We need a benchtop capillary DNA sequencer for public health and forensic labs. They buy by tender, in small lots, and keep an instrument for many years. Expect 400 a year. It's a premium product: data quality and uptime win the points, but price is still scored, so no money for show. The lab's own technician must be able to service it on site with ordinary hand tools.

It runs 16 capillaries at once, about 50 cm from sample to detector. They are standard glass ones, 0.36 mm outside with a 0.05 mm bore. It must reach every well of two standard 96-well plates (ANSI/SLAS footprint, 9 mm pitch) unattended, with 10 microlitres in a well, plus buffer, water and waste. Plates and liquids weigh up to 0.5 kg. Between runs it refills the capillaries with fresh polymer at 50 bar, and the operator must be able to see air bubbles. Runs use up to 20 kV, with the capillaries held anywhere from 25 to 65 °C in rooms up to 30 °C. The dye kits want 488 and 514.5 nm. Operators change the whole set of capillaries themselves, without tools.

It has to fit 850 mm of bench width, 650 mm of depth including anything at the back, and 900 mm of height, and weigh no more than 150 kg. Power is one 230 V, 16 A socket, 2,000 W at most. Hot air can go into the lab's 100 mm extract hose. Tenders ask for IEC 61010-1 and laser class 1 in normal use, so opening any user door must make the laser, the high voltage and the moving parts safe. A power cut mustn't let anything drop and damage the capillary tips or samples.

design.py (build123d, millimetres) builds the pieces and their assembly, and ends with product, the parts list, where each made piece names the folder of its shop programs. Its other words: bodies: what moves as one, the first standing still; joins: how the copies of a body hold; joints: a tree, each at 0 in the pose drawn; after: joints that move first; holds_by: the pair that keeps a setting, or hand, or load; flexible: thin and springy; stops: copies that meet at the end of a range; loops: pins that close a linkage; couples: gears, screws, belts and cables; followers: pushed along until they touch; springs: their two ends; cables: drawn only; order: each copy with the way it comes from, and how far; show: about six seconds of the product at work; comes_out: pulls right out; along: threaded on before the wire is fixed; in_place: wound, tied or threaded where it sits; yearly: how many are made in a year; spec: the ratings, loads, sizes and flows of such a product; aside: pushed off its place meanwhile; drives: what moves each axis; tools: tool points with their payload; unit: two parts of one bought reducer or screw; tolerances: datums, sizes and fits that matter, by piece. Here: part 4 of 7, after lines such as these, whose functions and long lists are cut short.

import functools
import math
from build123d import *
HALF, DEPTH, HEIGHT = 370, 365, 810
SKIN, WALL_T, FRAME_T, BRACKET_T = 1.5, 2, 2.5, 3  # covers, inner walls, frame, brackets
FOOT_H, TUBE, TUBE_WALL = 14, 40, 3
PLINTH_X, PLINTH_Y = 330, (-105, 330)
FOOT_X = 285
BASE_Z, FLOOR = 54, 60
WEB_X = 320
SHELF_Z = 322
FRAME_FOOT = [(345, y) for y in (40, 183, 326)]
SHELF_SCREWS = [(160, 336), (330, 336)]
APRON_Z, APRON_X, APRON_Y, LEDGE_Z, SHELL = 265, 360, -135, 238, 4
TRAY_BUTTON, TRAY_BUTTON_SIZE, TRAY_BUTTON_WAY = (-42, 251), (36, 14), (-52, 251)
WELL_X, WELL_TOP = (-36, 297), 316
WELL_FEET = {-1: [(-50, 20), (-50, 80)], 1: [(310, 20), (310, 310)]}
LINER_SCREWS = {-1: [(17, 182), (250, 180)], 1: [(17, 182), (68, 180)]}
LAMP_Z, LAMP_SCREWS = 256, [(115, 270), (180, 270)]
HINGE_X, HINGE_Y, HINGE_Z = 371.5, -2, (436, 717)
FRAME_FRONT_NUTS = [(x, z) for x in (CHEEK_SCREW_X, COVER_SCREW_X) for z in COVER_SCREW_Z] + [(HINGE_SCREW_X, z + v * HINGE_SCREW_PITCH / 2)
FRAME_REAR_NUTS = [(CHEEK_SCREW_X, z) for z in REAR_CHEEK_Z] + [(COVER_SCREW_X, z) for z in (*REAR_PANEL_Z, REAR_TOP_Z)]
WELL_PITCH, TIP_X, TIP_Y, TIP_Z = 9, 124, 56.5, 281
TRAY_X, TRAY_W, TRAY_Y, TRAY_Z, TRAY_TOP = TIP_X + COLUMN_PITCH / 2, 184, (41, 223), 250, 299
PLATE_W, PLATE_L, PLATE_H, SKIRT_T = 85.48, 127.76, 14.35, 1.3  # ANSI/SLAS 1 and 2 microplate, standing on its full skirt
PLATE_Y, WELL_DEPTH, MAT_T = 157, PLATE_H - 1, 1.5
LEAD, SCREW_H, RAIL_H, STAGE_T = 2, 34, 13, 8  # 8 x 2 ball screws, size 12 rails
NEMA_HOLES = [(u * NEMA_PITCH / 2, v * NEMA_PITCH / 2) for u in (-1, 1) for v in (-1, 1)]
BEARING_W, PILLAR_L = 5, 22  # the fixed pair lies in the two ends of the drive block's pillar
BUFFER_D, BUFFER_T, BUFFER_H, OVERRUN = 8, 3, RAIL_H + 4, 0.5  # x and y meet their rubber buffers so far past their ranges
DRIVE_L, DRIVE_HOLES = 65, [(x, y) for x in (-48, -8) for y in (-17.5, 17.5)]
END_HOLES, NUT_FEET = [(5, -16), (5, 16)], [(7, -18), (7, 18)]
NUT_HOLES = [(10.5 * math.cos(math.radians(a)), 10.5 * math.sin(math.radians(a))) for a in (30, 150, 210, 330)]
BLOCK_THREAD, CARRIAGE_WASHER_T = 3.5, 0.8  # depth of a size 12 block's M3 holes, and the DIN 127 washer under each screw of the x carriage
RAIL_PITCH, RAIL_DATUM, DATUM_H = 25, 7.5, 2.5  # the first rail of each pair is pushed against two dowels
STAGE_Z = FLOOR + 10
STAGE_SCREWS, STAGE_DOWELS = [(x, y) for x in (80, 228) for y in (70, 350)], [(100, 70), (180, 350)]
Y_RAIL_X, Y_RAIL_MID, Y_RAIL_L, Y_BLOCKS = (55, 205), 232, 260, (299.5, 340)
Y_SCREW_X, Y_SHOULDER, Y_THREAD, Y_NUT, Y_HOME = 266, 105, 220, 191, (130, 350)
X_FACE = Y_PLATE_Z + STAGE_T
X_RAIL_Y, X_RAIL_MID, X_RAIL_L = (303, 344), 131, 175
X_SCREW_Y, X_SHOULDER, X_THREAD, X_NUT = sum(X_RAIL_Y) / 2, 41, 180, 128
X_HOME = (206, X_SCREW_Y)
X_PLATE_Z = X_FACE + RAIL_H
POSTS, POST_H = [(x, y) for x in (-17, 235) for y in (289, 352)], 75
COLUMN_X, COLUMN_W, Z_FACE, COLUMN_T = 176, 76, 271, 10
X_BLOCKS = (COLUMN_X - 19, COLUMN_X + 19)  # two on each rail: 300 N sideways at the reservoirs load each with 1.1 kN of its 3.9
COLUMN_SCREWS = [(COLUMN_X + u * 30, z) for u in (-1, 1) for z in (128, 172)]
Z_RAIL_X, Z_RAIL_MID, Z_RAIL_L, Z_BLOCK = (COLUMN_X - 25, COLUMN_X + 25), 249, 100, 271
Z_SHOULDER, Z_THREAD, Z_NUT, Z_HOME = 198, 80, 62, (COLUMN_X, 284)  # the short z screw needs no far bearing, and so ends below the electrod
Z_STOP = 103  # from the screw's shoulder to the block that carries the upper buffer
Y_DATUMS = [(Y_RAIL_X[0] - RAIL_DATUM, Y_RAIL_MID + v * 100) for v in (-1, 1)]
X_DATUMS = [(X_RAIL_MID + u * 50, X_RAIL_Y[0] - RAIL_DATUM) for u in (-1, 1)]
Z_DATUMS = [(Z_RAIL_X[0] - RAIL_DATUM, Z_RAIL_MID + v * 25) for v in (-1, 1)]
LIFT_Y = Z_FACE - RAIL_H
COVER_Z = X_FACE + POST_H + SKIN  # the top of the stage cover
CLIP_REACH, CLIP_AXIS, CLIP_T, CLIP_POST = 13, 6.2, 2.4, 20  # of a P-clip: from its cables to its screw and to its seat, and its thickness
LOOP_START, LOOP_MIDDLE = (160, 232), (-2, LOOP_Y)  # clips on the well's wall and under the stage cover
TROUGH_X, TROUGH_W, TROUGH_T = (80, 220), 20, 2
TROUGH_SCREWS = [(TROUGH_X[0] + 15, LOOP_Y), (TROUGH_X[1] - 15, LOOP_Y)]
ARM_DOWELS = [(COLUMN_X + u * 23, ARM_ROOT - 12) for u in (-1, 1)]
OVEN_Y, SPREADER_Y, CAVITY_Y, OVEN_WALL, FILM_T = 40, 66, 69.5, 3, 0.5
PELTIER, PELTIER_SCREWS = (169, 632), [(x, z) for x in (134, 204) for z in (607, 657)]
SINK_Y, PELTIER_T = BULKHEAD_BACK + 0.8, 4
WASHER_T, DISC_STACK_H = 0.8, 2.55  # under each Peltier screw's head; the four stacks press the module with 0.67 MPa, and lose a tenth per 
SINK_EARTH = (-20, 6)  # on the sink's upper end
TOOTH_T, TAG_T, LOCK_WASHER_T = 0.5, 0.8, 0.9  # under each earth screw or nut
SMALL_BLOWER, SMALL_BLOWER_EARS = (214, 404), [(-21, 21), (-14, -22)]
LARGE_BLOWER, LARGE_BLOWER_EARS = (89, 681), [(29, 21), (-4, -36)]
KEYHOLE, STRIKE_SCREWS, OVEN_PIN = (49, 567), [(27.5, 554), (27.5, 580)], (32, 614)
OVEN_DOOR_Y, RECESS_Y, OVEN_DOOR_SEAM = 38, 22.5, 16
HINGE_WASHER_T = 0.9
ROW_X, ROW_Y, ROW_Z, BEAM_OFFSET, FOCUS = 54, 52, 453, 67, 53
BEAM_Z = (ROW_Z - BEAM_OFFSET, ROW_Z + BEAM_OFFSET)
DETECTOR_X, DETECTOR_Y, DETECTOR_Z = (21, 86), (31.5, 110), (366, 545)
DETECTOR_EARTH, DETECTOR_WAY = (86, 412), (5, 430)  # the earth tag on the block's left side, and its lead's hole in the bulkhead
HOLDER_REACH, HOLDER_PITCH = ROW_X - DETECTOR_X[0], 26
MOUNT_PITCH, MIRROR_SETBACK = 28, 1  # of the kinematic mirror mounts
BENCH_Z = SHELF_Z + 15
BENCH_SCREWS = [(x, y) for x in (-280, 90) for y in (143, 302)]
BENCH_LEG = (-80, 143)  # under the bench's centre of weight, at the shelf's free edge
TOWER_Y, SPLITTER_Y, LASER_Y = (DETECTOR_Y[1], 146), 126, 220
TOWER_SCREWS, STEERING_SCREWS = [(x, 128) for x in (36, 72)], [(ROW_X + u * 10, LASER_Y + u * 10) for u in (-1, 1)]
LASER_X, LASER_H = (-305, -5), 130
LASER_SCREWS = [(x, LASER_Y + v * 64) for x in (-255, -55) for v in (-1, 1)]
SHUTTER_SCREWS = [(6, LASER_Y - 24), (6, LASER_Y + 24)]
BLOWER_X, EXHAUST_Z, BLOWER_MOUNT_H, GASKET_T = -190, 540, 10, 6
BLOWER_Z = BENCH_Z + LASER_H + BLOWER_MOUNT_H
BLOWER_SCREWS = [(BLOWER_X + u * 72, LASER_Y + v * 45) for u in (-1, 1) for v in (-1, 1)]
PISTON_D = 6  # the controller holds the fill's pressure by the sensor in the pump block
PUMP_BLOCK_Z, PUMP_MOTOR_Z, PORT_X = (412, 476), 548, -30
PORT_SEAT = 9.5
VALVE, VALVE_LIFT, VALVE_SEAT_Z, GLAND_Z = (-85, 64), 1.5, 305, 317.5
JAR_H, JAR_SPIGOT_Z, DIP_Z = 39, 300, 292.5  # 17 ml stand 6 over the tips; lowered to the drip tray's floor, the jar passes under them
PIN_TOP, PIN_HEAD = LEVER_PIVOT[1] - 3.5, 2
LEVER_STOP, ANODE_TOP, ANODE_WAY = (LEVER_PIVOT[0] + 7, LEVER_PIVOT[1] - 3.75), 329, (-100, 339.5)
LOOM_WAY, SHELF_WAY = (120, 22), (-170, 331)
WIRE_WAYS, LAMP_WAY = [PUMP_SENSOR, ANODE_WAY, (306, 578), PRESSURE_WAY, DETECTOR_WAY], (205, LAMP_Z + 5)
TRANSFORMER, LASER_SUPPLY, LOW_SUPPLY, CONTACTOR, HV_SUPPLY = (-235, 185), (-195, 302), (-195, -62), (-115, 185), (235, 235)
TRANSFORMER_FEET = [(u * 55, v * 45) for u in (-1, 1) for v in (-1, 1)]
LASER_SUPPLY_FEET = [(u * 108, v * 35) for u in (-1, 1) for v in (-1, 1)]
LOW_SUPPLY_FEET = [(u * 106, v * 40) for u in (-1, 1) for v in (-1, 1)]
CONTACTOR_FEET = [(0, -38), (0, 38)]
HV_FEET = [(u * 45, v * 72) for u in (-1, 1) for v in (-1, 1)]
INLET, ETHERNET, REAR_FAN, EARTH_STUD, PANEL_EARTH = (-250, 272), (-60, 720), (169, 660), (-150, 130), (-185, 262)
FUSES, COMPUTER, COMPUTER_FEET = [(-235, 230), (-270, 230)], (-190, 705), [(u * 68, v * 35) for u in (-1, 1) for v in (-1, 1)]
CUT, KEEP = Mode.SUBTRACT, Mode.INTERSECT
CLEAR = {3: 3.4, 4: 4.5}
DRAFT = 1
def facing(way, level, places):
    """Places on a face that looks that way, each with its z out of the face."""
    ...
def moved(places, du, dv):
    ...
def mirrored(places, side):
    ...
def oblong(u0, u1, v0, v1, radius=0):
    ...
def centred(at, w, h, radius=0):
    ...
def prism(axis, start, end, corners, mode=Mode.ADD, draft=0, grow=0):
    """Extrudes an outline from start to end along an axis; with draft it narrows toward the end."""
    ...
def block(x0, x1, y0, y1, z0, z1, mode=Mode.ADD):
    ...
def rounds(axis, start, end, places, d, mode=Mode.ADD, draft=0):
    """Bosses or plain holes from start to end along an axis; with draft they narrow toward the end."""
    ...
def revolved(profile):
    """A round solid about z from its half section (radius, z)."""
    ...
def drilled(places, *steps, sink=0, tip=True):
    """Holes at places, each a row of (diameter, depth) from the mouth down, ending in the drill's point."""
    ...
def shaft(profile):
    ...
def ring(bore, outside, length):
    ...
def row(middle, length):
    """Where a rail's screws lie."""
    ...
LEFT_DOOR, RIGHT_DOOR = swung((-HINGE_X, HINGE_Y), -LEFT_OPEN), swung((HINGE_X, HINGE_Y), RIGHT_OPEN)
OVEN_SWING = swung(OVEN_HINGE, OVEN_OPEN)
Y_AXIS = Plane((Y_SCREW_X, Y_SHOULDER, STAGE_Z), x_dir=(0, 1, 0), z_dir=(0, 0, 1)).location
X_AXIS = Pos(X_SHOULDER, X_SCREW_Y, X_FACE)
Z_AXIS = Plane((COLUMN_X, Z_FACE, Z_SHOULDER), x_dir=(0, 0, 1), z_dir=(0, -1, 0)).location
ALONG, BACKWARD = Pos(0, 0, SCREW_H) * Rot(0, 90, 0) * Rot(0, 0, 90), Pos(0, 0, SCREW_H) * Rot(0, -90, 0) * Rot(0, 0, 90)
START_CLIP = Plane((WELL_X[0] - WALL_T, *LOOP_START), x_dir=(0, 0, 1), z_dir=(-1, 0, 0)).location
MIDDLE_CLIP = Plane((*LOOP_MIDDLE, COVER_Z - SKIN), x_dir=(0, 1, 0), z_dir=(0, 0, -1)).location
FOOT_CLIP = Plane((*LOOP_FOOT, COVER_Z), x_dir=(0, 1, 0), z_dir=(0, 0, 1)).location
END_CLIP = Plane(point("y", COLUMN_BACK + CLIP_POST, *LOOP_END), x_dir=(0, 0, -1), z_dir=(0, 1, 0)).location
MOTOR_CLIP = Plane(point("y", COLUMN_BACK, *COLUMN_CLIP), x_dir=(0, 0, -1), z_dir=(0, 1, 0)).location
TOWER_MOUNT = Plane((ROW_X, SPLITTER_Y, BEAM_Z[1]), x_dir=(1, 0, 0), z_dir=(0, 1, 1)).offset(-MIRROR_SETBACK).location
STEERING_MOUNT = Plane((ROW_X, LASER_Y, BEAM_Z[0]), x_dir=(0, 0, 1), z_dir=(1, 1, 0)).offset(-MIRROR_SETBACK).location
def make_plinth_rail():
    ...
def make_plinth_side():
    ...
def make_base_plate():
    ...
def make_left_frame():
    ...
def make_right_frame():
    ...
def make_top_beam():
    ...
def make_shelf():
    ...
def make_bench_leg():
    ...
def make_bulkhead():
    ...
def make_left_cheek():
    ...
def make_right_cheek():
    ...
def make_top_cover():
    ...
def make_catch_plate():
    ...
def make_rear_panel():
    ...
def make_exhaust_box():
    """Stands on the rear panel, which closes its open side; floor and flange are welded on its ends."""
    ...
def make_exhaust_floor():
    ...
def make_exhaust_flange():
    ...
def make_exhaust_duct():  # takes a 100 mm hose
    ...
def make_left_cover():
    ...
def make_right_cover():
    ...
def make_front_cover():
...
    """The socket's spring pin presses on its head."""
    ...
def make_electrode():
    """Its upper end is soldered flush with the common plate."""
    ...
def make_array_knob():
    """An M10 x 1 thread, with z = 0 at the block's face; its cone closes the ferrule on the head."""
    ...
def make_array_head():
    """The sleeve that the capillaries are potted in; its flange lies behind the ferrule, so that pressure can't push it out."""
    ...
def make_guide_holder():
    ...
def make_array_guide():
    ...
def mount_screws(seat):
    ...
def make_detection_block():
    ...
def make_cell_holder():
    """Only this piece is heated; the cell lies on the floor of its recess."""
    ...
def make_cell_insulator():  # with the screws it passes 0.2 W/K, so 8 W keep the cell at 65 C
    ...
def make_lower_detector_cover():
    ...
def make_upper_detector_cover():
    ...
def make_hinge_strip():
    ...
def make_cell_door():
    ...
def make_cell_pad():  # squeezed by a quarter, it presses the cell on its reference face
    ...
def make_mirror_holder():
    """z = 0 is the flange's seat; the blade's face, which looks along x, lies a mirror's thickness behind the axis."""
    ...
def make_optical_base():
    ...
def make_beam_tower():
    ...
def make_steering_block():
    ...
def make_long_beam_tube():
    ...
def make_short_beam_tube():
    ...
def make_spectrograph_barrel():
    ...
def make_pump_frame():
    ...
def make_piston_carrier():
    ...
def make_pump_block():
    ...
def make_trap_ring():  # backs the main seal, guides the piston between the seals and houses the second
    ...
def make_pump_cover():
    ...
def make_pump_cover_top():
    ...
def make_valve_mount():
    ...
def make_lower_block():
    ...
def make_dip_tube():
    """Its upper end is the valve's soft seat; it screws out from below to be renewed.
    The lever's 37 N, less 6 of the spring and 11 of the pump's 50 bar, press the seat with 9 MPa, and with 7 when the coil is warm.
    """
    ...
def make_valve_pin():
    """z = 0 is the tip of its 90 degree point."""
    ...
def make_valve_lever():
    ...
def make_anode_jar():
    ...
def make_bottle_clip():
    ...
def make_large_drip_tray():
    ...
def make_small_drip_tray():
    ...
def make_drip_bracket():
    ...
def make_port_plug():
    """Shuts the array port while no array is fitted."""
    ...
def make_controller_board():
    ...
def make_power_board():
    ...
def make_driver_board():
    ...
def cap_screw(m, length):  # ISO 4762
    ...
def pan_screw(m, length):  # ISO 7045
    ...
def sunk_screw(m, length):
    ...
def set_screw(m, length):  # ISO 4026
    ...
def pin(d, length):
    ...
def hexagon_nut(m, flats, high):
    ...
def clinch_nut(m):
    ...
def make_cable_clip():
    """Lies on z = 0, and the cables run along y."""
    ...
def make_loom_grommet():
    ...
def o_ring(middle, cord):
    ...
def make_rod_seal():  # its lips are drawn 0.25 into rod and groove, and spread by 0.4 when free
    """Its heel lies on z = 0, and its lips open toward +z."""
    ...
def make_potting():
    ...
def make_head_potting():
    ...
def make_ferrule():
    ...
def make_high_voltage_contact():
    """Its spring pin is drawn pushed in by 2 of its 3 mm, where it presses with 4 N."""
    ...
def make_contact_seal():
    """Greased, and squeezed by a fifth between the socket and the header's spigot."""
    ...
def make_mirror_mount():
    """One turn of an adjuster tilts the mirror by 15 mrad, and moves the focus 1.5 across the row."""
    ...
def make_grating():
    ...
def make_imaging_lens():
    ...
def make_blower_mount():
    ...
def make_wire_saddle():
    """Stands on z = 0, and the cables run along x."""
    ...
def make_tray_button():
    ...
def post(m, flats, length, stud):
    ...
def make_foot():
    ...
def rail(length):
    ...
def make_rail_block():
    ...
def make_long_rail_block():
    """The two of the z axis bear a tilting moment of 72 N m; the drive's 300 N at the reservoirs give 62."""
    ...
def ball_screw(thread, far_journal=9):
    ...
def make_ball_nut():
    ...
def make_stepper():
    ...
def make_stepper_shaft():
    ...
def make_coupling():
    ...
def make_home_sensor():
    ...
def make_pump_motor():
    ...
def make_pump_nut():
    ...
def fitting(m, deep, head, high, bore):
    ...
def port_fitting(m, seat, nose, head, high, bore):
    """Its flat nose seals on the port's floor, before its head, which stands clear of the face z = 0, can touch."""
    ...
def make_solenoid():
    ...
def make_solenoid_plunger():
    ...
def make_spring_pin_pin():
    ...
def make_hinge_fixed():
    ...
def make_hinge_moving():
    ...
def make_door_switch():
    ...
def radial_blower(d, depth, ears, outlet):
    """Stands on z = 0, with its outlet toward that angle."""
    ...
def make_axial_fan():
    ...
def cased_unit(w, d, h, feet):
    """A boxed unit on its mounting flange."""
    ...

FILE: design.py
def make_laser_head():
    (x0, x1), top = LASER_X, BENCH_Z + LASER_H
    with BuildPart() as head:
        prism("x", x0, x1, centred((LASER_Y, BENCH_Z + LASER_H / 2), 114, LASER_H, 5))
        block(x0 + 30, x1 - 30, LASER_Y - 71, LASER_Y + 71, BENCH_Z, BENCH_Z + 6)
        rounds("z", BENCH_Z, BENCH_Z + 6, LASER_SCREWS, CLEAR[4], CUT)
        rounds("z", top, top - 8, BLOWER_SCREWS, 4, CUT)
        rounds("z", top, top - 20, [(BLOWER_X, LASER_Y)], 85, CUT)
        rounds("x", x1, x1 - 10, [(LASER_Y, BEAM_Z[0])], 6, CUT)
    return head.part


def make_laser_blower():
    top, mouth = BLOWER_Z, BLOWER_Z - BLOWER_MOUNT_H + 0.75 * GASKET_T
    with BuildPart() as blower:
        prism("z", top, top + 3, centred((BLOWER_X, LASER_Y), 160, 106, 5))
        prism("x", BLOWER_X - 55, BLOWER_X + 55, oblong(LASER_Y - 70, LASER_Y + 90, top + 1, top + 150, 45))
        rounds("x", BLOWER_X + 55, BLOWER_X + 110, [(LASER_Y + 10, top + 75)], 80)
        rounds("y", LASER_Y + 40, DEPTH - SKIN - 0.5, [(BLOWER_X, EXHAUST_Z)], 88)
        rounds("y", LASER_Y + 95, DEPTH, [(BLOWER_X, EXHAUST_Z)], 85, CUT)
        rounds("z", top, top + 3, BLOWER_SCREWS, CLEAR[4], CUT)
        rounds("z", top, mouth, [(BLOWER_X, LASER_Y)], 105)
        rounds("z", mouth, top + 20, [(BLOWER_X, LASER_Y)], 85, CUT)
    return blower.part


def make_shutter():
    with BuildPart() as shutter:
        block(LASER_X[1] + 0.5, 18, LASER_Y - 18, LASER_Y + 18, BENCH_Z, BEAM_Z[0] + 16)
        block(LASER_X[1] + 0.5, 18, LASER_Y - 30, LASER_Y + 30, BENCH_Z, BENCH_Z + 3)
        rounds("z", BENCH_Z, BENCH_Z + 3, SHUTTER_SCREWS, CLEAR[4], CUT)
        drilled(facing("+x", 18, [(LASER_Y, BEAM_Z[0])]), (12.2, 2), (6, 24), tip=False)
    return shutter.part


def make_camera():
    with BuildPart() as camera:
        prism("z", 0, 85, centred((0, 0), 84, 84, 8))
        rounds("z", 0, 12, [(0, 0)], 30, CUT)
        rounds("z", 0, -12, [(0, 0)], 60)
        rounds("z", 0, -12, [(0, 0)], 48.1, CUT)
        rounds("x", -30, 30, [(0, -6)], 3, CUT)
    return camera.part


def lens(d, edge, middle):
    with BuildPart() as glass:
        with BuildSketch(Plane.XZ):
            with BuildLine():
                Polyline((0, middle), (0, 0), (d / 2, 0), (d / 2, edge))
                TangentArc((0, middle), (d / 2, edge), tangent=(1, 0))
            make_face()
        revolve(axis=Axis.Z)
    return glass.part


def disc(d, thick):
    return shaft([(0, 0), (d / 2, 0), (d / 2, thick), (0, thick)])


def slab(w, d, h):
    with BuildPart() as piece:
        block(-w / 2, w / 2, -d / 2, d / 2, 0, h)
    return piece.part


def make_header_latch():
    """Its collar locates the header, and its bead catches behind the oven's wall."""
    wall = 6 + OVEN_WALL + 0.05
    return shaft([(0, -13), (2.3, -13), (2.3, -wall - 2.4), (3, -wall - 0.45), (3, -wall), (2.5, -wall), (2.5, -5.8), (3, -5.8), (3, 0), (5, 0), (5, 3.4), (4.4, 4), (0, 4)])


def snap_plug(d, wall, deep, head, high):
    """A snap-in body with a bead that catches behind the wall."""
    bead = [(d / 2 + 0.5, -wall - 0.5), (d / 2 + 0.5, -wall - 0.05), (d / 2, -wall - 0.05)]
    with BuildPart() as body:
        add(revolved([(0, -deep), (d / 2 - 0.2, -deep), (d / 2 - 0.2, -wall - 2.5), *bead, (d / 2, 0), (head / 2, 0), (head / 2, high - 0.6), (head / 2 - 0.6, high), (0, high)]))
    return body.part


def make_window_cell():
    with BuildPart() as cell:
        prism("z", 0, 2.7, centred((0, 0), 25.8, 25.8, 4))
        prism("z", 0, 2.7, centred((0, 0), 4, 14, 1.5), CUT)
    return cell.part


def make_well_plate():
    """z = 0 is its deck; the wells' outsides are drawn as one block."""
    well = revolved([(0, 0), (2.7, 0), (2.7, 9 - WELL_DEPTH), (0.8, -WELL_DEPTH), (0, -WELL_DEPTH)])
    with BuildPart() as plate:
        prism("z", -PLATE_H, 0, keyed(PLATE_W, PLATE_L, 3.2))
        prism("z", -PLATE_H, -SKIRT_T, keyed(PLATE_W, PLATE_L, 3.2), CUT, grow=-SKIRT_T)
        block(-35, 35, -53, 53, -WELL_DEPTH - 0.5, -SKIRT_T)
        with GridLocations(WELL_PITCH, WELL_PITCH, 8, 12):
            add(well, mode=CUT)
    return plate.part


def make_plate_septum():
    with BuildPart() as mat:
        block(-38, 38, -56, 56, 0, MAT_T)
        with GridLocations(WELL_PITCH, WELL_PITCH, 8, 12):
            Cylinder(2.7, 3)
            Cylinder(1, 3, mode=CUT)
    return mat.part


def flanged_unit(w, h, deep, pitch, hole):
    """Stands in a panel from outside: its flange lies on z = 0 and its body points to -z."""
    with BuildPart() as unit:
        block(-w / 2, w / 2, -h / 2, h / 2, -deep, 0)
        prism("z", 0, 3, centred((0, 0), pitch + 10, h + 8, 3))
        rounds("z", 0, 3, [(-pitch / 2, 0), (pitch / 2, 0)], hole, CUT)
        block(-0.4 * w, 0.1 * w if w > 40 else 0.4 * w, -0.35 * h, 0.35 * h, -12, 3, CUT)
    return unit.part


def make_cell_screw():
    with BuildPart() as screw:
        add(revolved([(0, -10), (1.5, -10), (1.5, 0), (3, 0), (3, 5), (6, 5), (6, 7.5), (0, 7.5)]))
        block(-0.4, 0.4, -6, 6, 6.3, 7.5, CUT)
    return screw.part


def make_lock_knob():
    with BuildPart() as knob:
        rounds("z", 0, 11.5, [(0, 0)], 26)
        block(-20, 20, -4, 4, 0, 12.5)
        rounds("z", 0, 10.5, [(0, 0)], 10, CUT)
        rounds("y", 0, 13, [(0, 5)], 3, CUT)
    return knob.part


def make_valve_spring():
    return ring(3.6, 4.6, PIN_TOP - PIN_HEAD - GLAND_Z - 0.8)


# ================================================================ places
def hinge_holes(side, x, pitch):
    return [(side * x, z + v * pitch / 2) for z in HINGE_Z for v in (-1, 1)]


def turned_way(place, way):
    return [round(c, 4) for c in (Rot(*place.orientation) * Pos(*way)).position]


def side_holder(y, z, normal):
    return Plane((DETECTOR_X[0], y, z), x_dir=(0, *normal), z_dir=(-1, 0, 0)).location


HINGES = {side: [Pos(side * HINGE_X, HINGE_Y, z) * Rot(0, 90 + side * 90, 0) for z in HINGE_Z] for side in (-1, 1)}
HOLDERS = [side_holder(ROW_Y, BEAM_Z[0], (1, 1)), side_holder(ROW_Y, BEAM_Z[1], (1, -1)), side_holder(SPLITTER_Y, BEAM_Z[0], (1, 1))]
BARREL = Pos(ROW_X, TOWER_Y[1], ROW_Z) * Rot(-90, 0, 0)
ARRAY_PORT = Pos(PORT_X, ROW_Y, ROW_Z) * Rot(0, 90, 0)
BASE_TAG = Pos(*EARTH_STUD, FLOOR)
SINK_TAG = Pos(PELTIER[0] + SINK_EARTH[0], SINK_Y + SINK_EARTH[1], PELTIER[1] + 60)
PANEL_TAG = Pos(PANEL_EARTH[0], DEPTH - SKIN, PANEL_EARTH[1]) * Rot(90, 0, 0)
DETECTOR_TAG = facing("-x", DETECTOR_X[0], [DETECTOR_EARTH])[0]
ON_TAG = Pos(0, 0, TOOTH_T + TAG_T + LOCK_WASHER_T)
TRAY_KEY = Pos(TRAY_BUTTON[0], APRON_Y - 0.5, LEDGE_Z - SHELL) * Rot(90 - DRAFT, 0, 0) * Pos(0, TRAY_BUTTON[1] - LEDGE_Z + SHELL, 0)
LOCK = OVEN_SWING * Pos(KEYHOLE[0], RECESS_Y, KEYHOLE[1]) * Rot(-90, 0, 0)
OVEN_IN, OVEN_OUT = turned_way(OVEN_SWING, (0, 1, 0)), turned_way(OVEN_SWING, (0, -1, 0))
LEFT_IN, LEFT_OUT = turned_way(LEFT_DOOR, (0, 1, 0)), turned_way(LEFT_DOOR, (0, -1, 0))
RIGHT_IN, RIGHT_OUT = turned_way(RIGHT_DOOR, (0, 1, 0)), turned_way(RIGHT_DOOR, (0, -1, 0))


if __name__ == "__main__":
    base_plate = make_base_plate()
    plinth_rail = make_plinth_rail()
    plinth_side = make_plinth_side()
    foot = make_foot()
    stage_dowel = pin(5, 14)
    stage_base = make_stage_base()
    stage_screw = cap_screw(4, 16)
    rail_dowel = pin(3, 8)
    y_rail = rail(Y_RAIL_L)
    rail_screw = cap_screw(3, 10)
    y_rail_block = make_rail_block()
    home_sensor = make_home_sensor()
    small_stage_screw = cap_screw(3, 12)
    carriage_washer = ring(3.1, 6.2, CARRIAGE_WASHER_T)
    y_carriage = make_y_carriage()
    carriage_screw = cap_screw(3, 8)
    y_ball_screw = ball_screw(Y_THREAD)
    y_ball_nut = make_ball_nut()
    nut_block = make_nut_block()
    nut_screw_thread_lock = cap_screw(3, 10)
    bearing_inner_ring = ring(6, 9.1, BEARING_W)
    bearing_outer_ring = ring(9.2, 15, BEARING_W)
    bearing_spacer = make_bearing_spacer()
    drive_block = make_drive_block()
    bearing_shim = ring(6.1, 8.5, 1)
    lock_nut_thread_lock = hexagon_nut(6, 10, 3.2)
    coupling = make_coupling()
    stage_motor = make_stepper()
    stage_motor_rotor = make_stepper_shaft()
    motor_screw_thread_lock = cap_screw(3, 10)
    set_screw_thread_lock = set_screw(3, 6)
    end_block = make_end_block()
    buffer = disc(BUFFER_D, BUFFER_T)
    block_screw = cap_screw(4, 16)
    nut_block_screw_thread_lock = cap_screw(3, 14)
    x_rail = rail(X_RAIL_L)
    x_rail_block = make_rail_block()
    x_carriage = make_x_carriage()
    x_ball_screw = ball_screw(X_THREAD)
    x_ball_nut = make_ball_nut()
    z_column = make_z_column()
    column_screw = cap_screw(4, 16)
    z_rail = rail(Z_RAIL_L)
    z_rail_block = make_long_rail_block()
    lift_plate = make_lift_plate()
    arm_dowel = pin(4, 14)
    z_ball_screw = ball_screw(Z_THREAD, 0)
    z_ball_nut = make_ball_nut()
    z_stop = make_z_stop()
    cable_clip = make_cable_clip()
    panel_screw = pan_screw(4, 8)
    clip_screw = pan_screw(4, 8)
    clip_nut = clinch_nut(4)
    cover_post = post(4, 7, POST_H, 6)
    stage_cover = make_stage_cover()
    cable_trough = make_cable_trough()
    trough_screw = sunk_screw(4, 6)
    clip_post = post(4, 7, CLIP_POST, 8)
    well_liner = make_well_liner()
    small_clinch_nut = clinch_nut(3)
    left_well_wall = make_left_well_wall()
    clinch_nut_piece = clinch_nut(4)
    right_well_wall = make_right_well_wall()
    small_screw = pan_screw(3, 6)
    wire_grommet = fitting(7, WALL_T, 10, 1.5, 5)
    lamp_channel = make_lamp_channel()
    lamp = slab(10, 130, 4)
    frame_screw = cap_screw(4, 8)
    transformer = cased_unit(95, 105, 125, TRANSFORMER_FEET)
    laser_supply = cased_unit(200, 100, 150, LASER_SUPPLY_FEET)
    low_voltage_supply = cased_unit(198, 112, 50, LOW_SUPPLY_FEET)
    contactor = cased_unit(45, 62, 75, CONTACTOR_FEET)
    toothed_washer = ring(4.3, 8, TOOTH_T)
    earth_tag = ring(4.3, 9, TAG_T)
    earth_lock_washer = ring(4.1, 7.6, LOCK_WASHER_T)
    earth_screw = pan_screw(4, 8)
    bench_leg = make_bench_leg()
    leg_screw = cap_screw(4, 16)
    left_frame = make_left_frame()
    right_frame = make_right_frame()
    shelf = make_shelf()
    loom_grommet = make_loom_grommet()
    high_voltage_supply = cased_unit(100, 130, 45, HV_FEET)
    optical_base = make_optical_base()
    beam_tower = make_beam_tower()
    long_beam_tube = make_long_beam_tube()
    steering_block = make_steering_block()
    short_beam_tube = make_short_beam_tube()
    tower_screw = cap_screw(4, 18)
    mirror_holder = make_mirror_holder()
    beam_splitter = disc(12.7, 1)
    holder_screw = cap_screw(3, 8)
    mirror_mount = make_mirror_mount()
    mirror_piece = disc(12.7, 1)
    shutter = make_shutter()
    bench_screw = cap_screw(4, 20)
    long_bench_screw = cap_screw(4, 25)
    laser_head = make_laser_head()
    arm_screw = cap_screw(4, 14)
    blower_mount = make_blower_mount()
    duct_gasket = ring(85, 105, GASKET_T)
    laser_blower = make_laser_blower()
    bulkhead = make_bulkhead()
    clinch_stud = disc(4, 10)
    board_standoff = ring(3, 4.2, 10)
    cable_grommet = fitting(14, 4, 18, 1.5, 11)
    wire_saddle = make_wire_saddle()
    pump_block = make_pump_block()
    piston_seal = make_rod_seal()
    trap_ring = make_trap_ring()
    trap_seal = o_ring(16.7, 1.5)
    check_valve = port_fitting(10, 16, 5.5, 12, 3, 1.5)
    luer_plug = port_fitting(6, PORT_SEAT, 3.5, 8, 8, 0)
    pressure_sensor = port_fitting(6, PORT_SEAT, 3.5, 12, 20, 0)
    upper_tube_fitting = port_fitting(6, PORT_SEAT, 3.5, 9, 7, 3.2)
    pump_frame = make_pump_frame()
    pump_block_screw = cap_screw(3, 16)
    piston_carrier = make_piston_carrier()
    piston = pin(PISTON_D, 48)
    guide_pin = pin(5, 40)
    pump_nut = make_pump_nut()
    pump_motor = make_pump_motor()
    pump_lead_screw = disc(8, 63.8)
    pump_motor_screw_thread_lock = cap_screw(3, 40)
    pump_sensor_thread_lock = disc(8, 35)
    wall_screw_thread_lock = cap_screw(4, 12)
    valve_mount = make_valve_mount()
    lower_block = make_lower_block()
    block_washer = ring(4.3, 9, 0.8)
    lower_block_screw = cap_screw(4, 45)
    valve_seal = o_ring(4.8, 1.8)
    seal_washer = ring(3.2, 8.9, 0.8)
    valve_gland = shaft([(2.55, 0), (4.4, 0), (4.4, 2.5), (5, 2.5), (5, 8), (2.55, 8)])
    valve_spring = make_valve_spring()
    valve_pin = make_valve_pin()
    valve_lever = make_valve_lever()
    valve_adjuster = set_screw(3, 6)
    lever_pivot = pin(2.5, 20)
    lever_stop = pin(2.5, 20)
    lower_tube_fitting = port_fitting(6, PORT_SEAT, 3.5, 9, 9, 3.2)
    anode = shaft([(0, DIP_Z - JAR_SPIGOT_Z), (0.25, DIP_Z - JAR_SPIGOT_Z), (0.25, 0), (1.75, 0), (1.75, ANODE_TOP - JAR_SPIGOT_Z), (0, ANODE_TOP - JAR_SPIGOT_Z)])
    dip_tube = make_dip_tube()
    jar_seal = o_ring(26.3, 2)
    anode_jar = make_anode_jar()
    pump_deck = make_pump_deck()
    large_drip_tray = make_large_drip_tray()
    bottle_clip = make_bottle_clip()
    guide_holder = make_guide_holder()
    array_guide = make_array_guide()
    guide_screw = cap_screw(4, 50)
    mount_screw = cap_screw(4, 10)
    valve_solenoid = make_solenoid()
    solenoid_plunger = make_solenoid_plunger()
    solenoid_nut = hexagon_nut(4, 7, 5)
    plunger_pin = make_spring_pin_pin()
    oven_body = make_oven_body()
    door_switch = make_door_switch()
    switch_plunger = disc(6, 10)
    heat_spreader = make_heat_spreader()
    spreader_film = make_spreader_film()
    peltier_block = make_peltier_block()
    thermal_cut_out = disc(16, 10)
    oven_insulation = make_oven_insulation()
    oven_thermistor = shaft([(0, -8), (4, -8), (4, 0), (7, 0), (7, 2), (1, 2), (1, 10), (0, 10)])
    blower_grommet = fitting(8, 4, 12, 2, 4)
    small_blower = radial_blower(46, 20, SMALL_BLOWER_EARS, 200)
    large_blower = radial_blower(60, 20, LARGE_BLOWER_EARS, 0)
    blower_screw = cap_screw(3, 20)
    fan_cover_post = make_fan_cover_post()
    post_screw = pan_screw(3, 8)
    exit_plate = make_exit_plate()
    air_guide = make_air_guide()
    guide_buffer = slab(8, 4, 20)
    strike_plate = make_strike_plate()
    small_sunk_screw = sunk_screw(3, 10)
    peltier_module = slab(50, 50, PELTIER_T)
    peltier_washer = ring(4.3, 9, WASHER_T)
    peltier_spring = ring(4.2, 8, DISC_STACK_H)
    heat_sink = make_heat_sink()
    peltier_screw = pan_screw(4, 45)
    fan_cover = make_fan_cover()
    fan_post = post(4, 7, 42, 5)
    fan = make_axial_fan()
    fan_screw = pan_screw(4, 30)
    upper_bracket = make_upper_bracket()
    lower_bracket = make_lower_bracket()
    oven_door = make_oven_door()
    hinge_rod = make_hinge_rod()
    hinge_washer = ring(6.4, 12, HINGE_WASHER_T)
    door_insulation = make_door_insulation()
    oven_door_cover = make_oven_door_cover()
    door_screw = pan_screw(2.9, 13)
    door_panel = make_door_panel()
    door_pad = make_door_pad()
    exit_shield = make_exit_shield()
    oven_gasket = make_oven_gasket()
    oven_pin = set_screw(4, 16)
    oven_pin_nut = hexagon_nut(4, 7, 2)
    lock_bush = make_lock_bush()
    lock_spindle = make_lock_spindle()
    lock_pin = pin(4, 30)
    lock_washer = ring(10.2, 16, KNOB_SEAT - LOCK_SEAT)
    lock_knob = make_lock_knob()
    sunk_screw_piece = sunk_screw(4, 8)
    detection_block = make_detection_block()
    focusing_lens = lens(10, 1.5, 2)
    bore_plug = disc(10, 5)
    collection_lens = disc(36, 34)
    detector_dowel = pin(4, 14)
    cell_insulator = make_cell_insulator()
    cell_holder = make_cell_holder()
    cell_holder_screw = cap_screw(3, 18)
    cell_heater = disc(4, 30)
    lower_detector_cover = make_lower_detector_cover()
    upper_detector_cover = make_upper_detector_cover()
    detector_screw = sunk_screw(3, 6)
    hinge_strip = make_hinge_strip()
    window_cell = make_window_cell()
    cell_door = make_cell_door()
    cell_pad = make_cell_pad()
    cell_hinge_pin = pin(2.5, 18)
    cell_screw = make_cell_screw()
    detection_block_screw = cap_screw(4, 45)
    spectrograph_barrel = make_spectrograph_barrel()
    notch_filter = disc(32, 3)
    grating = make_grating()
    imaging_lens = make_imaging_lens()
    focus_washer = ring(3.2, 7, 0.5)
    focus_screw = cap_screw(3, 8)
    barrel_screw = cap_screw(4, 12)
    camera = make_camera()
    array_head = make_array_head()
    head_potting = make_head_potting()
    ferrule = make_ferrule()
    array_knob = make_array_knob()
    comb = make_comb()
    high_voltage_contact = make_high_voltage_contact()
    contact_seal = make_contact_seal()
    load_header = make_load_header()
    common_plate = make_common_plate()
    header_contact = make_header_contact()
    electrode = make_electrode()
    potting = make_potting()
    header_latch = make_header_latch()
    tray_arm = make_tray_arm()
    tray = make_tray()
    tray_screw = pan_screw(3, 8)
    reservoir = make_reservoir()
    reservoir_septum = make_reservoir_septum()
    plate_base = make_plate_base()
    well_plate = make_well_plate()
    plate_septum = make_plate_septum()
    plate_retainer = make_plate_retainer()
    drip_bracket = make_drip_bracket()
    small_drip_tray = make_small_drip_tray()
    port_plug = make_port_plug()
    pump_cover = make_pump_cover()
    pump_cover_top = make_pump_cover_top()
    driver_board = make_driver_board()
    power_board = make_power_board()
    controller_board = make_controller_board()
    right_cover = make_right_cover()
    top_beam = make_top_beam()
    switch_nut = hexagon_nut(12, 17, 4)
    rear_panel = make_rear_panel()
    panel_nut = hexagon_nut(4, 7, 3.2)
    exhaust_box = make_exhaust_box()
    exhaust_floor = make_exhaust_floor()
    exhaust_flange = make_exhaust_flange()
    exhaust_duct = make_exhaust_duct()
    mains_inlet = flanged_unit(69, 35, 60, 84, CLEAR[3])
    ethernet_port = flanged_unit(19, 17, 34, 30, CLEAR[3])
    transformer_fuse = snap_plug(12.5, SKIN, 38, 16, 8)
    blower_fuse = snap_plug(12.5, SKIN, 38, 16, 8)
    computer = cased_unit(120, 90, 35, COMPUTER_FEET)
    left_cheek = make_left_cheek()
    right_cheek = make_right_cheek()
    top_cover = make_top_cover()
    catch_plate = make_catch_plate()
    left_cover = make_left_cover()
    access_plug = snap_plug(24.8, SKIN, 5, 28, 1)
    front_cover = make_front_cover()
    push_button = snap_plug(18.8, SKIN, 28, 22, 3)
    status_lamp = snap_plug(7.8, SKIN, 16, 10, 2)
    apron = make_apron()
    small_insert = shaft([(1.5, -4), (2, -4), (2, 0), (1.5, 0)])
    tray_button = make_tray_button()
    hinge_body = make_hinge_fixed()
    hinge_arm = make_hinge_moving()
    left_door = make_left_door()
    pump_window = make_pump_window()
    insert = shaft([(2, -6), (2.5, -6), (2.5, 0), (2, 0)])
    hinge_plate = make_hinge_plate()
    hinge_screw = sunk_screw(4, 10)
    door_pin = pin(4, 28)
    door_magnet = disc(12, 3)
    right_door = make_right_door()
    door_window = make_door_window()
    window_frame = make_window_frame()
    assembly = Compound(children=[
        Location() * base_plate,  # Base plate-1
        *[place * plinth_rail for place in [Pos(0, PLINTH_Y[0], FOOT_H + TUBE / 2), Pos(0, PLINTH_Y[1], FOOT_H + TUBE / 2) * Rot(0, 0, 180)]],  # Plinth rail
        *[Pos(u * PLINTH_X, sum(PLINTH_Y) / 2, FOOT_H + TUBE / 2) * Rot(0, 0, u * 90) * plinth_side for u in (-1, 1)],  # Plinth side
        *[Pos(u * FOOT_X, y, FOOT_H) * foot for u in (-1, 1) for y in PLINTH_Y],  # Foot
        *[place * stage_dowel for place in facing("+z", BASE_Z, STAGE_DOWELS)],  # Stage dowel
        Location() * stage_base,  # Stage base-1
        *[place * stage_screw for place in facing("+z", STAGE_Z, STAGE_SCREWS)],  # Stage screw
        *[place * rail_dowel for place in facing("-z", STAGE_Z + DATUM_H, Y_DATUMS)],  # Rail dowel
        *[Pos(x, Y_RAIL_MID, STAGE_Z) * Rot(0, 0, 90) * y_rail for x in Y_RAIL_X],  # Y rail

        *[Pos(x, y, STAGE_Z + 3.5) * rail_screw for x in Y_RAIL_X for y in row(Y_RAIL_MID, Y_RAIL_L)],  # Rail screw
        *[Pos(x, y, STAGE_Z) * Rot(0, 0, 90) * y_rail_block for x in Y_RAIL_X for y in Y_BLOCKS],  # Y rail block
        Pos(*Y_HOME, STAGE_Z) * Rot(0, 0, 90) * home_sensor,  # Home sensor-1
        Pos(*Y_HOME, STAGE_Z) * Rot(0, 0, 90) * Pos(0, 0, 6) * small_stage_screw,  # Small stage screw-1
        Location() * y_carriage,  # Y carriage-1
        *[place * rail_dowel for place in facing("-z", X_FACE + DATUM_H, X_DATUMS)],  # Rail dowel
        *[place * carriage_screw for place in facing("+z", X_FACE - 3.2, Y_BLOCK_SCREWS)],  # Carriage screw
        Y_AXIS * ALONG * y_ball_screw,  # Y ball screw-1
        Y_AXIS * Pos(Y_NUT, 0, 0) * ALONG * y_ball_nut,  # Y ball nut-1
        Y_AXIS * Pos(Y_NUT, 0, 0) * nut_block,  # Nut block-1
        *[Y_AXIS * Pos(Y_NUT - 4, u, SCREW_H + v) * Rot(0, -90, 0) * nut_screw_thread_lock for u, v in NUT_HOLES],  # Nut screw, thread lock
        Y_AXIS * Pos(-BEARING_W, 0, 0) * ALONG * bearing_inner_ring,  # Bearing inner ring-1
        Y_AXIS * Pos(-BEARING_W, 0, 0) * ALONG * bearing_outer_ring,  # Bearing outer ring-1
        Y_AXIS * drive_block,  # Drive block-1
        Y_AXIS * Pos(BEARING_W - PILLAR_L, 0, 0) * ALONG * bearing_spacer,  # Bearing spacer-1
        Y_AXIS * Pos(-PILLAR_L, 0, 0) * ALONG * bearing_inner_ring,  # Bearing inner ring-2
        Y_AXIS * Pos(-PILLAR_L, 0, 0) * ALONG * bearing_outer_ring,  # Bearing outer ring-2
        Y_AXIS * Pos(-PILLAR_L - 1, 0, 0) * ALONG * bearing_shim,  # Bearing shim-1
        Y_AXIS * Pos(-PILLAR_L - 1, 0, 0) * BACKWARD * lock_nut_thread_lock,  # Lock nut, thread lock-1
        Y_AXIS * Pos(-30.5, 0, 0) * BACKWARD * coupling,  # Coupling-1
        Y_AXIS * Pos(-DRIVE_L, 0, 0) * ALONG * stage_motor,  # Stage motor-1
        Y_AXIS * Pos(-DRIVE_L, 0, 0) * ALONG * stage_motor_rotor,  # Stage motor rotor-1
        *[Y_AXIS * Pos(6 - DRIVE_L, u, SCREW_H + v) * Rot(0, 90, 0) * motor_screw_thread_lock for u, v in NEMA_HOLES],  # Motor screw, thread lock
        *[Y_AXIS * Pos(x, 0, SCREW_H + flat + 6) * set_screw_thread_lock for x, flat in ((-34, 1.5), (-48, 2))],  # Set screw, thread lock
        Y_AXIS * Pos(Y_THREAD, 0, 0) * ALONG * bearing_inner_ring,  # Bearing inner ring-3
        Y_AXIS * Pos(Y_THREAD, 0, 0) * ALONG * bearing_outer_ring,  # Bearing outer ring-3
        Y_AXIS * Pos(Y_THREAD, 0, 0) * end_block,  # End block-1
        Y_AXIS * Pos(0, 0, BUFFER_H) * Rot(0, 90, 0) * buffer,  # Buffer-1
        Y_AXIS * Pos(Y_THREAD, 0, BUFFER_H) * Rot(0, -90, 0) * buffer,  # Buffer-2
        *[Y_AXIS * Pos(*p, STAGE_T) * block_screw for p in DRIVE_HOLES + moved(END_HOLES, Y_THREAD, 0)],  # Block screw
        *[Y_AXIS * Pos(*p, RAIL_H + 2 * STAGE_T) * nut_block_screw_thread_lock for p in moved(NUT_FEET, Y_NUT, 0)],  # Nut block screw, thread lock
        *[Pos(X_RAIL_MID, y, X_FACE) * x_rail for y in X_RAIL_Y],  # X rail
        *[Pos(x, y, X_FACE + 3.5) * rail_screw for y in X_RAIL_Y for x in row(X_RAIL_MID, X_RAIL_L)],  # Rail screw
        *[Pos(x, y, X_FACE) * x_rail_block for y in X_RAIL_Y for x in X_BLOCKS],  # X rail block
        Pos(*X_HOME, X_FACE) * home_sensor,  # Home sensor-2
        Pos(*X_HOME, X_FACE) * Pos(0, 0, 6) * small_stage_screw,  # Small stage screw-2
        Location() * x_carriage,  # X carriage-1
        *[place * carriage_washer for place in facing("+z", X_PLATE_Z + STAGE_T, X_BLOCK_SCREWS)],  # Carriage washer
        *[place * small_stage_screw for place in facing("+z", X_PLATE_Z + STAGE_T + CARRIAGE_WASHER_T, X_BLOCK_SCREWS)],  # Small stage screw
        X_AXIS * ALONG * x_ball_screw,  # X ball screw-1
        X_AXIS * Pos(X_NUT, 0, 0) * ALONG * x_ball_nut,  # X ball nut-1
        X_AXIS * Pos(X_NUT, 0, 0) * nut_block,  # Nut block-2
        *[X_AXIS * Pos(X_NUT - 4, u, SCREW_H + v) * Rot(0, -90, 0) * nut_screw_thread_lock for u, v in NUT_HOLES],  # Nut screw, thread lock
        X_AXIS * Pos(-BEARING_W, 0, 0) * ALONG * bearing_inner_ring,  # Bearing inner ring-4
        X_AXIS * Pos(-BEARING_W, 0, 0) * ALONG * bearing_outer_ring,  # Bearing outer ring-4
        X_AXIS * drive_block,  # Drive block-2
        X_AXIS * Pos(BEARING_W - PILLAR_L, 0, 0) * ALONG * bearing_spacer,  # Bearing spacer-2
        X_AXIS * Pos(-PILLAR_L, 0, 0) * ALONG * bearing_inner_ring,  # Bearing inner ring-5
        X_AXIS * Pos(-PILLAR_L, 0, 0) * ALONG * bearing_outer_ring,  # Bearing outer ring-5
        X_AXIS * Pos(-PILLAR_L - 1, 0, 0) * ALONG * bearing_shim,  # Bearing shim-2
        X_AXIS * Pos(-PILLAR_L - 1, 0, 0) * BACKWARD * lock_nut_thread_lock,  # Lock nut, thread lock-2
        X_AXIS * Pos(-30.5, 0, 0) * BACKWARD * coupling,  # Coupling-2
        X_AXIS * Pos(-DRIVE_L, 0, 0) * ALONG * stage_motor,  # Stage motor-2
        X_AXIS * Pos(-DRIVE_L, 0, 0) * ALONG * stage_motor_rotor,  # Stage motor rotor-2
        *[X_AXIS * Pos(6 - DRIVE_L, u, SCREW_H + v) * Rot(0, 90, 0) * motor_screw_thread_lock for u, v in NEMA_HOLES],  # Motor screw, thread lock
        *[X_AXIS * Pos(x, 0, SCREW_H + flat + 6) * set_screw_thread_lock for x, flat in ((-34, 1.5), (-48, 2))],  # Set screw, thread lock
        X_AXIS * Pos(X_THREAD, 0, 0) * ALONG * bearing_inner_ring,  # Bearing inner ring-6
        X_AXIS * Pos(X_THREAD, 0, 0) * ALONG * bearing_outer_ring,  # Bearing outer ring-6
        X_AXIS * Pos(X_THREAD, 0, 0) * end_block,  # End block-2
        X_AXIS * Pos(0, 0, BUFFER_H) * Rot(0, 90, 0) * buffer,  # Buffer-3
        X_AXIS * Pos(X_THREAD, 0, BUFFER_H) * Rot(0, -90, 0) * buffer,  # Buffer-4
        *[X_AXIS * Pos(*p, STAGE_T) * block_screw for p in DRIVE_HOLES + moved(END_HOLES, X_THREAD, 0)],  # Block screw
        *[X_AXIS * Pos(*p, RAIL_H + 2 * STAGE_T) * nut_block_screw_thread_lock for p in moved(NUT_FEET, X_NUT, 0)],  # Nut block screw, thread lock
        Location() * z_column,  # Z column-1
        *[place * rail_dowel for place in facing("+y", Z_FACE - DATUM_H, Z_DATUMS)],  # Rail dowel
        *[place * column_screw for place in facing("-y", Z_FACE, COLUMN_SCREWS)],  # Column screw
        *[Z_AXIS * Pos(Z_RAIL_MID - Z_SHOULDER, COLUMN_X - x, 0) * z_rail for x in Z_RAIL_X],  # Z rail
        *[place * rail_screw for place in facing("-y", Z_FACE - 3.5, [(x, z) for x in Z_RAIL_X for z in row(Z_RAIL_MID, Z_RAIL_L)])],  # Rail screw
        *[Z_AXIS * Pos(Z_BLOCK - Z_SHOULDER, COLUMN_X - x, 0) * z_rail_block for x in Z_RAIL_X],  # Z rail block
        Z_AXIS * Pos(Z_HOME[1] - Z_SHOULDER, 0, 0) * home_sensor,  # Home sensor-3
        Z_AXIS * Pos(Z_HOME[1] - Z_SHOULDER, 0, 0) * Pos(0, 0, 6) * small_stage_screw,  # Small stage screw-19
        Location() * lift_plate,  # Lift plate-1
        *[place * arm_dowel for place in facing("-z", TRAY_Z - 1, ARM_DOWELS)],  # Arm dowel
        *[place * carriage_screw for place in facing("-y", LIFT_Y - STAGE_T + 3.2, Z_BLOCK_SCREWS)],  # Carriage screw
        Z_AXIS * ALONG * z_ball_screw,  # Z ball screw-1
        Z_AXIS * Pos(Z_NUT, 0, 0) * ALONG * z_ball_nut,  # Z ball nut-1
        Z_AXIS * Pos(Z_NUT, 0, 0) * nut_block,  # Nut block-3
        *[Z_AXIS * Pos(Z_NUT - 4, u, SCREW_H + v) * Rot(0, -90, 0) * nut_screw_thread_lock for u, v in NUT_HOLES],  # Nut screw, thread lock
        Z_AXIS * Pos(-BEARING_W, 0, 0) * ALONG * bearing_inner_ring,  # Bearing inner ring-7
        Z_AXIS * Pos(-BEARING_W, 0, 0) * ALONG * bearing_outer_ring,  # Bearing outer ring-7
        Z_AXIS * drive_block,  # Drive block-3
        Z_AXIS * Pos(BEARING_W - PILLAR_L, 0, 0) * ALONG * bearing_spacer,  # Bearing spacer-3
        Z_AXIS * Pos(-PILLAR_L, 0, 0) * ALONG * bearing_inner_ring,  # Bearing inner ring-8
        Z_AXIS * Pos(-PILLAR_L, 0, 0) * ALONG * bearing_outer_ring,  # Bearing outer ring-8
        Z_AXIS * Pos(-PILLAR_L - 1, 0, 0) * ALONG * bearing_shim,  # Bearing shim-3
        Z_AXIS * Pos(-PILLAR_L - 1, 0, 0) * BACKWARD * lock_nut_thread_lock,  # Lock nut, thread lock-3
        Z_AXIS * Pos(-30.5, 0, 0) * BACKWARD * coupling,  # Coupling-3
        Z_AXIS * Pos(-DRIVE_L, 0, 0) * ALONG * stage_motor,  # Stage motor-3
        Z_AXIS * Pos(-DRIVE_L, 0, 0) * ALONG * stage_motor_rotor,  # Stage motor rotor-3
        *[Z_AXIS * Pos(6 - DRIVE_L, u, SCREW_H + v) * Rot(0, 90, 0) * motor_screw_thread_lock for u, v in NEMA_HOLES],  # Motor screw, thread lock
        *[Z_AXIS * Pos(x, 0, SCREW_H + flat + 6) * set_screw_thread_lock for x, flat in ((-34, 1.5), (-48, 2))],  # Set screw, thread lock
        Z_AXIS * Pos(Z_STOP, 0, 0) * z_stop,  # Z stop-1
        Z_AXIS * Pos(0, 0, BUFFER_H) * Rot(0, 90, 0) * buffer,  # Buffer-5
        Z_AXIS * Pos(Z_STOP, 0, BUFFER_H) * Rot(0, -90, 0) * buffer,  # Buffer-6
        *[Z_AXIS * Pos(*p, STAGE_T) * block_screw for p in DRIVE_HOLES + moved(END_HOLES, Z_STOP, 0)],  # Block screw
        *[Z_AXIS * Pos(*p, RAIL_H + 2 * STAGE_T) * nut_block_screw_thread_lock for p in moved(NUT_FEET, Z_NUT, 0)],  # Nut block screw, thread lock
        MIDDLE_CLIP * cable_clip,  # Cable clip-1
        MIDDLE_CLIP * Pos(CLIP_REACH, 0, CLIP_T) * panel_screw,  # Panel screw-1
        *[place * cover_post for place in facing("+z", X_FACE, POSTS)],  # Cover post
        Location() * stage_cover,  # Stage cover-1
        *[place * clip_nut for place in facing("+z", COVER_Z, COVER_NUTS[0]) + facing("-z", COVER_Z - SKIN, COVER_NUTS[1])],  # Clip nut
        Location() * cable_trough,  # Cable trough-1
        *[place * trough_screw for place in facing("+z", COVER_Z + TROUGH_T, TROUGH_SCREWS)],  # Trough screw
        *[place * panel_screw for place in facing("+z", COVER_Z, POSTS)],  # Panel screw
        Location() * well_liner,  # Well liner-1
        *[place * small_clinch_nut for place in facing("+x", WELL_X[0] + SKIN, LINER_SCREWS[-1]) + facing("-x", WELL_X[1] - SKIN, LINER_SCREWS[1])],  # Small clinch nut
        Location() * left_well_wall,  # Left well wall-1
        *[place * clinch_nut_piece for place in facing("+x", WELL_X[0], moved([LOOP_START], 0, CLIP_REACH))],  # Clinch nut
        Location() * right_well_wall,  # Right well wall-1
        *[place * small_clinch_nut for place in facing("+x", WELL_X[1] + WALL_T, LAMP_SCREWS)],  # Small clinch nut
        START_CLIP * cable_clip,  # Cable clip-2
        START_CLIP * Pos(CLIP_REACH, 0, CLIP_T) * panel_screw,  # Panel screw-6
        END_CLIP * Pos(CLIP_REACH, 0, -CLIP_POST) * clip_post,  # Clip post-1
        END_CLIP * cable_clip,  # Cable clip-3
        MOTOR_CLIP * cable_clip,  # Cable clip-4
        FOOT_CLIP * cable_clip,  # Cable clip-5
        *[place * Pos(CLIP_REACH, 0, CLIP_T) * clip_screw for place in (END_CLIP, MOTOR_CLIP, FOOT_CLIP)],  # Clip screw
        *[place * small_screw for place in facing("-x", WELL_X[0] - WALL_T, LINER_SCREWS[-1]) + facing("+x", WELL_X[1] + WALL_T, LINER_SCREWS[1])],  # Small screw
        *[place * wire_grommet for place in facing("+x", WELL_X[1] + WALL_T, [LAMP_WAY])],  # Wire grommet
        Location() * lamp_channel,  # Lamp channel-1
        *[place * small_screw for place in facing("-x", WELL_X[1] - SKIN, LAMP_SCREWS)],  # Small screw
        Pos(WELL_X[1] - 11, 125, LAMP_Z + SKIN) * lamp,  # Lamp-1
        *[place * frame_screw for place in facing("+z", FLOOR + WALL_T, WELL_FEET[-1] + WELL_FEET[1])],  # Frame screw
        Pos(*TRANSFORMER, FLOOR) * transformer,  # Transformer-1
        *[place * frame_screw for place in facing("+z", FLOOR + 3, moved(TRANSFORMER_FEET, *TRANSFORMER))],  # Frame screw
        Pos(*LASER_SUPPLY, FLOOR) * laser_supply,  # Laser supply-1
        *[place * frame_screw for place in facing("+z", FLOOR + 3, moved(LASER_SUPPLY_FEET, *LASER_SUPPLY))],  # Frame screw
        Pos(*LOW_SUPPLY, FLOOR) * low_voltage_supply,  # Low voltage supply-1
        *[place * frame_screw for place in facing("+z", FLOOR + 3, moved(LOW_SUPPLY_FEET, *LOW_SUPPLY))],  # Frame screw
        Pos(*CONTACTOR, FLOOR) * contactor,  # Contactor-1
        *[place * frame_screw for place in facing("+z", FLOOR + 3, moved(CONTACTOR_FEET, *CONTACTOR))],  # Frame screw
        *[place * toothed_washer for place in (BASE_TAG, PANEL_TAG, SINK_TAG, DETECTOR_TAG)],  # Toothed washer
        *[place * Pos(0, 0, TOOTH_T) * earth_tag for place in (BASE_TAG, PANEL_TAG, SINK_TAG, DETECTOR_TAG)],  # Earth tag
        *[place * Pos(0, 0, TOOTH_T + TAG_T) * earth_lock_washer for place in (BASE_TAG, PANEL_TAG, SINK_TAG, DETECTOR_TAG)],  # Earth lock washer
        BASE_TAG * ON_TAG * panel_screw,  # Panel screw-7
        SINK_TAG * ON_TAG * earth_screw,  # Earth screw-1
        DETECTOR_TAG * ON_TAG * earth_screw,  # Earth screw-2
        Pos(*BENCH_LEG, FLOOR) * bench_leg,  # Bench leg-1
        *[place * leg_screw for place in facing("-z", BASE_Z, [BENCH_LEG])],  # Leg screw
        Location() * left_frame,  # Left frame-1
        *[place * clinch_nut_piece for place in facing("+y", SKIN + FRAME_T, mirrored(FRAME_FRONT_NUTS, -1)) + facing("-y", DEPTH - SKIN - FRAME_T, mirrored(FRAME_REAR_NUTS, -1))],  # Clinch nut
        Location() * right_frame,  # Right frame-1
        *[place * clinch_nut_piece for place in facing("+y", SKIN + FRAME_T, FRAME_FRONT_NUTS) + facing("-y", DEPTH - SKIN - FRAME_T, FRAME_REAR_NUTS)],  # Clinch nut
        *[place * frame_screw for place in facing("+z", FLOOR + FRAME_T, FRAME_FOOT + mirrored(FRAME_FOOT, -1))],  # Frame screw
        Location() * shelf,  # Shelf-1
        *[place * clinch_nut_piece for place in facing("+x", -(WEB_X - FRAME_T), SHELF_SCREWS) + facing("-x", WEB_X - FRAME_T, SHELF_SCREWS) + facing("-z", SHELF_Z - FRAME_T, BENCH_SCREWS + moved(HV_FEET, *HV_SUPPLY))],  # Clinch nut
        Pos(*SHELF_WAY, SHELF_Z) * loom_grommet,  # Loom grommet-1
        *[place * frame_screw for place in facing("-x", -(WEB_X + FRAME_T), SHELF_SCREWS) + facing("+x", WEB_X + FRAME_T, SHELF_SCREWS)],  # Frame screw
        Pos(*HV_SUPPLY, SHELF_Z) * high_voltage_supply,  # High voltage supply-1
        *[place * frame_screw for place in facing("+z", SHELF_Z + 3, moved(HV_FEET, *HV_SUPPLY))],  # Frame screw
        Location() * optical_base,  # Optical base-1
        Location() * beam_tower,  # Beam tower-1
        Pos(ROW_X, TOWER_Y[1] - 4.5, BEAM_Z[0]) * Rot(-90, 0, 0) * long_beam_tube,  # Long beam tube-1
        Location() * steering_block,  # Steering block-1
        Pos(ROW_X - 13.5, LASER_Y, BEAM_Z[0]) * Rot(0, -90, 0) * short_beam_tube,  # Short beam tube-1
        *[place * tower_screw for place in facing("-z", SHELF_Z + 5, TOWER_SCREWS + STEERING_SCREWS)],  # Tower screw
        HOLDERS[2] * mirror_holder,  # Mirror holder-1
        HOLDERS[2] * Pos(-1, 0, -HOLDER_REACH) * Rot(0, 90, 0) * beam_splitter,  # Beam splitter-1
        *[HOLDERS[2] * Rot(0, 0, -45) * Pos(u * HOLDER_PITCH / 2, 0, 2.5) * holder_screw for u in (-1, 1)],  # Holder screw
        *[seat * mirror_mount for seat in (TOWER_MOUNT, STEERING_MOUNT)],  # Mirror mount
        *[seat * Pos(0, 0, MIRROR_SETBACK) * mirror_piece for seat in (TOWER_MOUNT, STEERING_MOUNT)],  # Mirror
        *[place * Pos(0, 0, 3) * holder_screw for place in mount_screws(TOWER_MOUNT) + mount_screws(STEERING_MOUNT)],  # Holder screw
        Location() * shutter,  # Shutter-1
        *[place * frame_screw for place in facing("+z", BENCH_Z + 3, SHUTTER_SCREWS)],  # Frame screw
        *[place * bench_screw for place in facing("+z", BENCH_Z, BENCH_SCREWS)],  # Bench screw
        *[place * long_bench_screw for place in facing("+z", BENCH_Z, [BENCH_LEG])],  # Long bench screw
        Location() * laser_head,  # Laser head-1
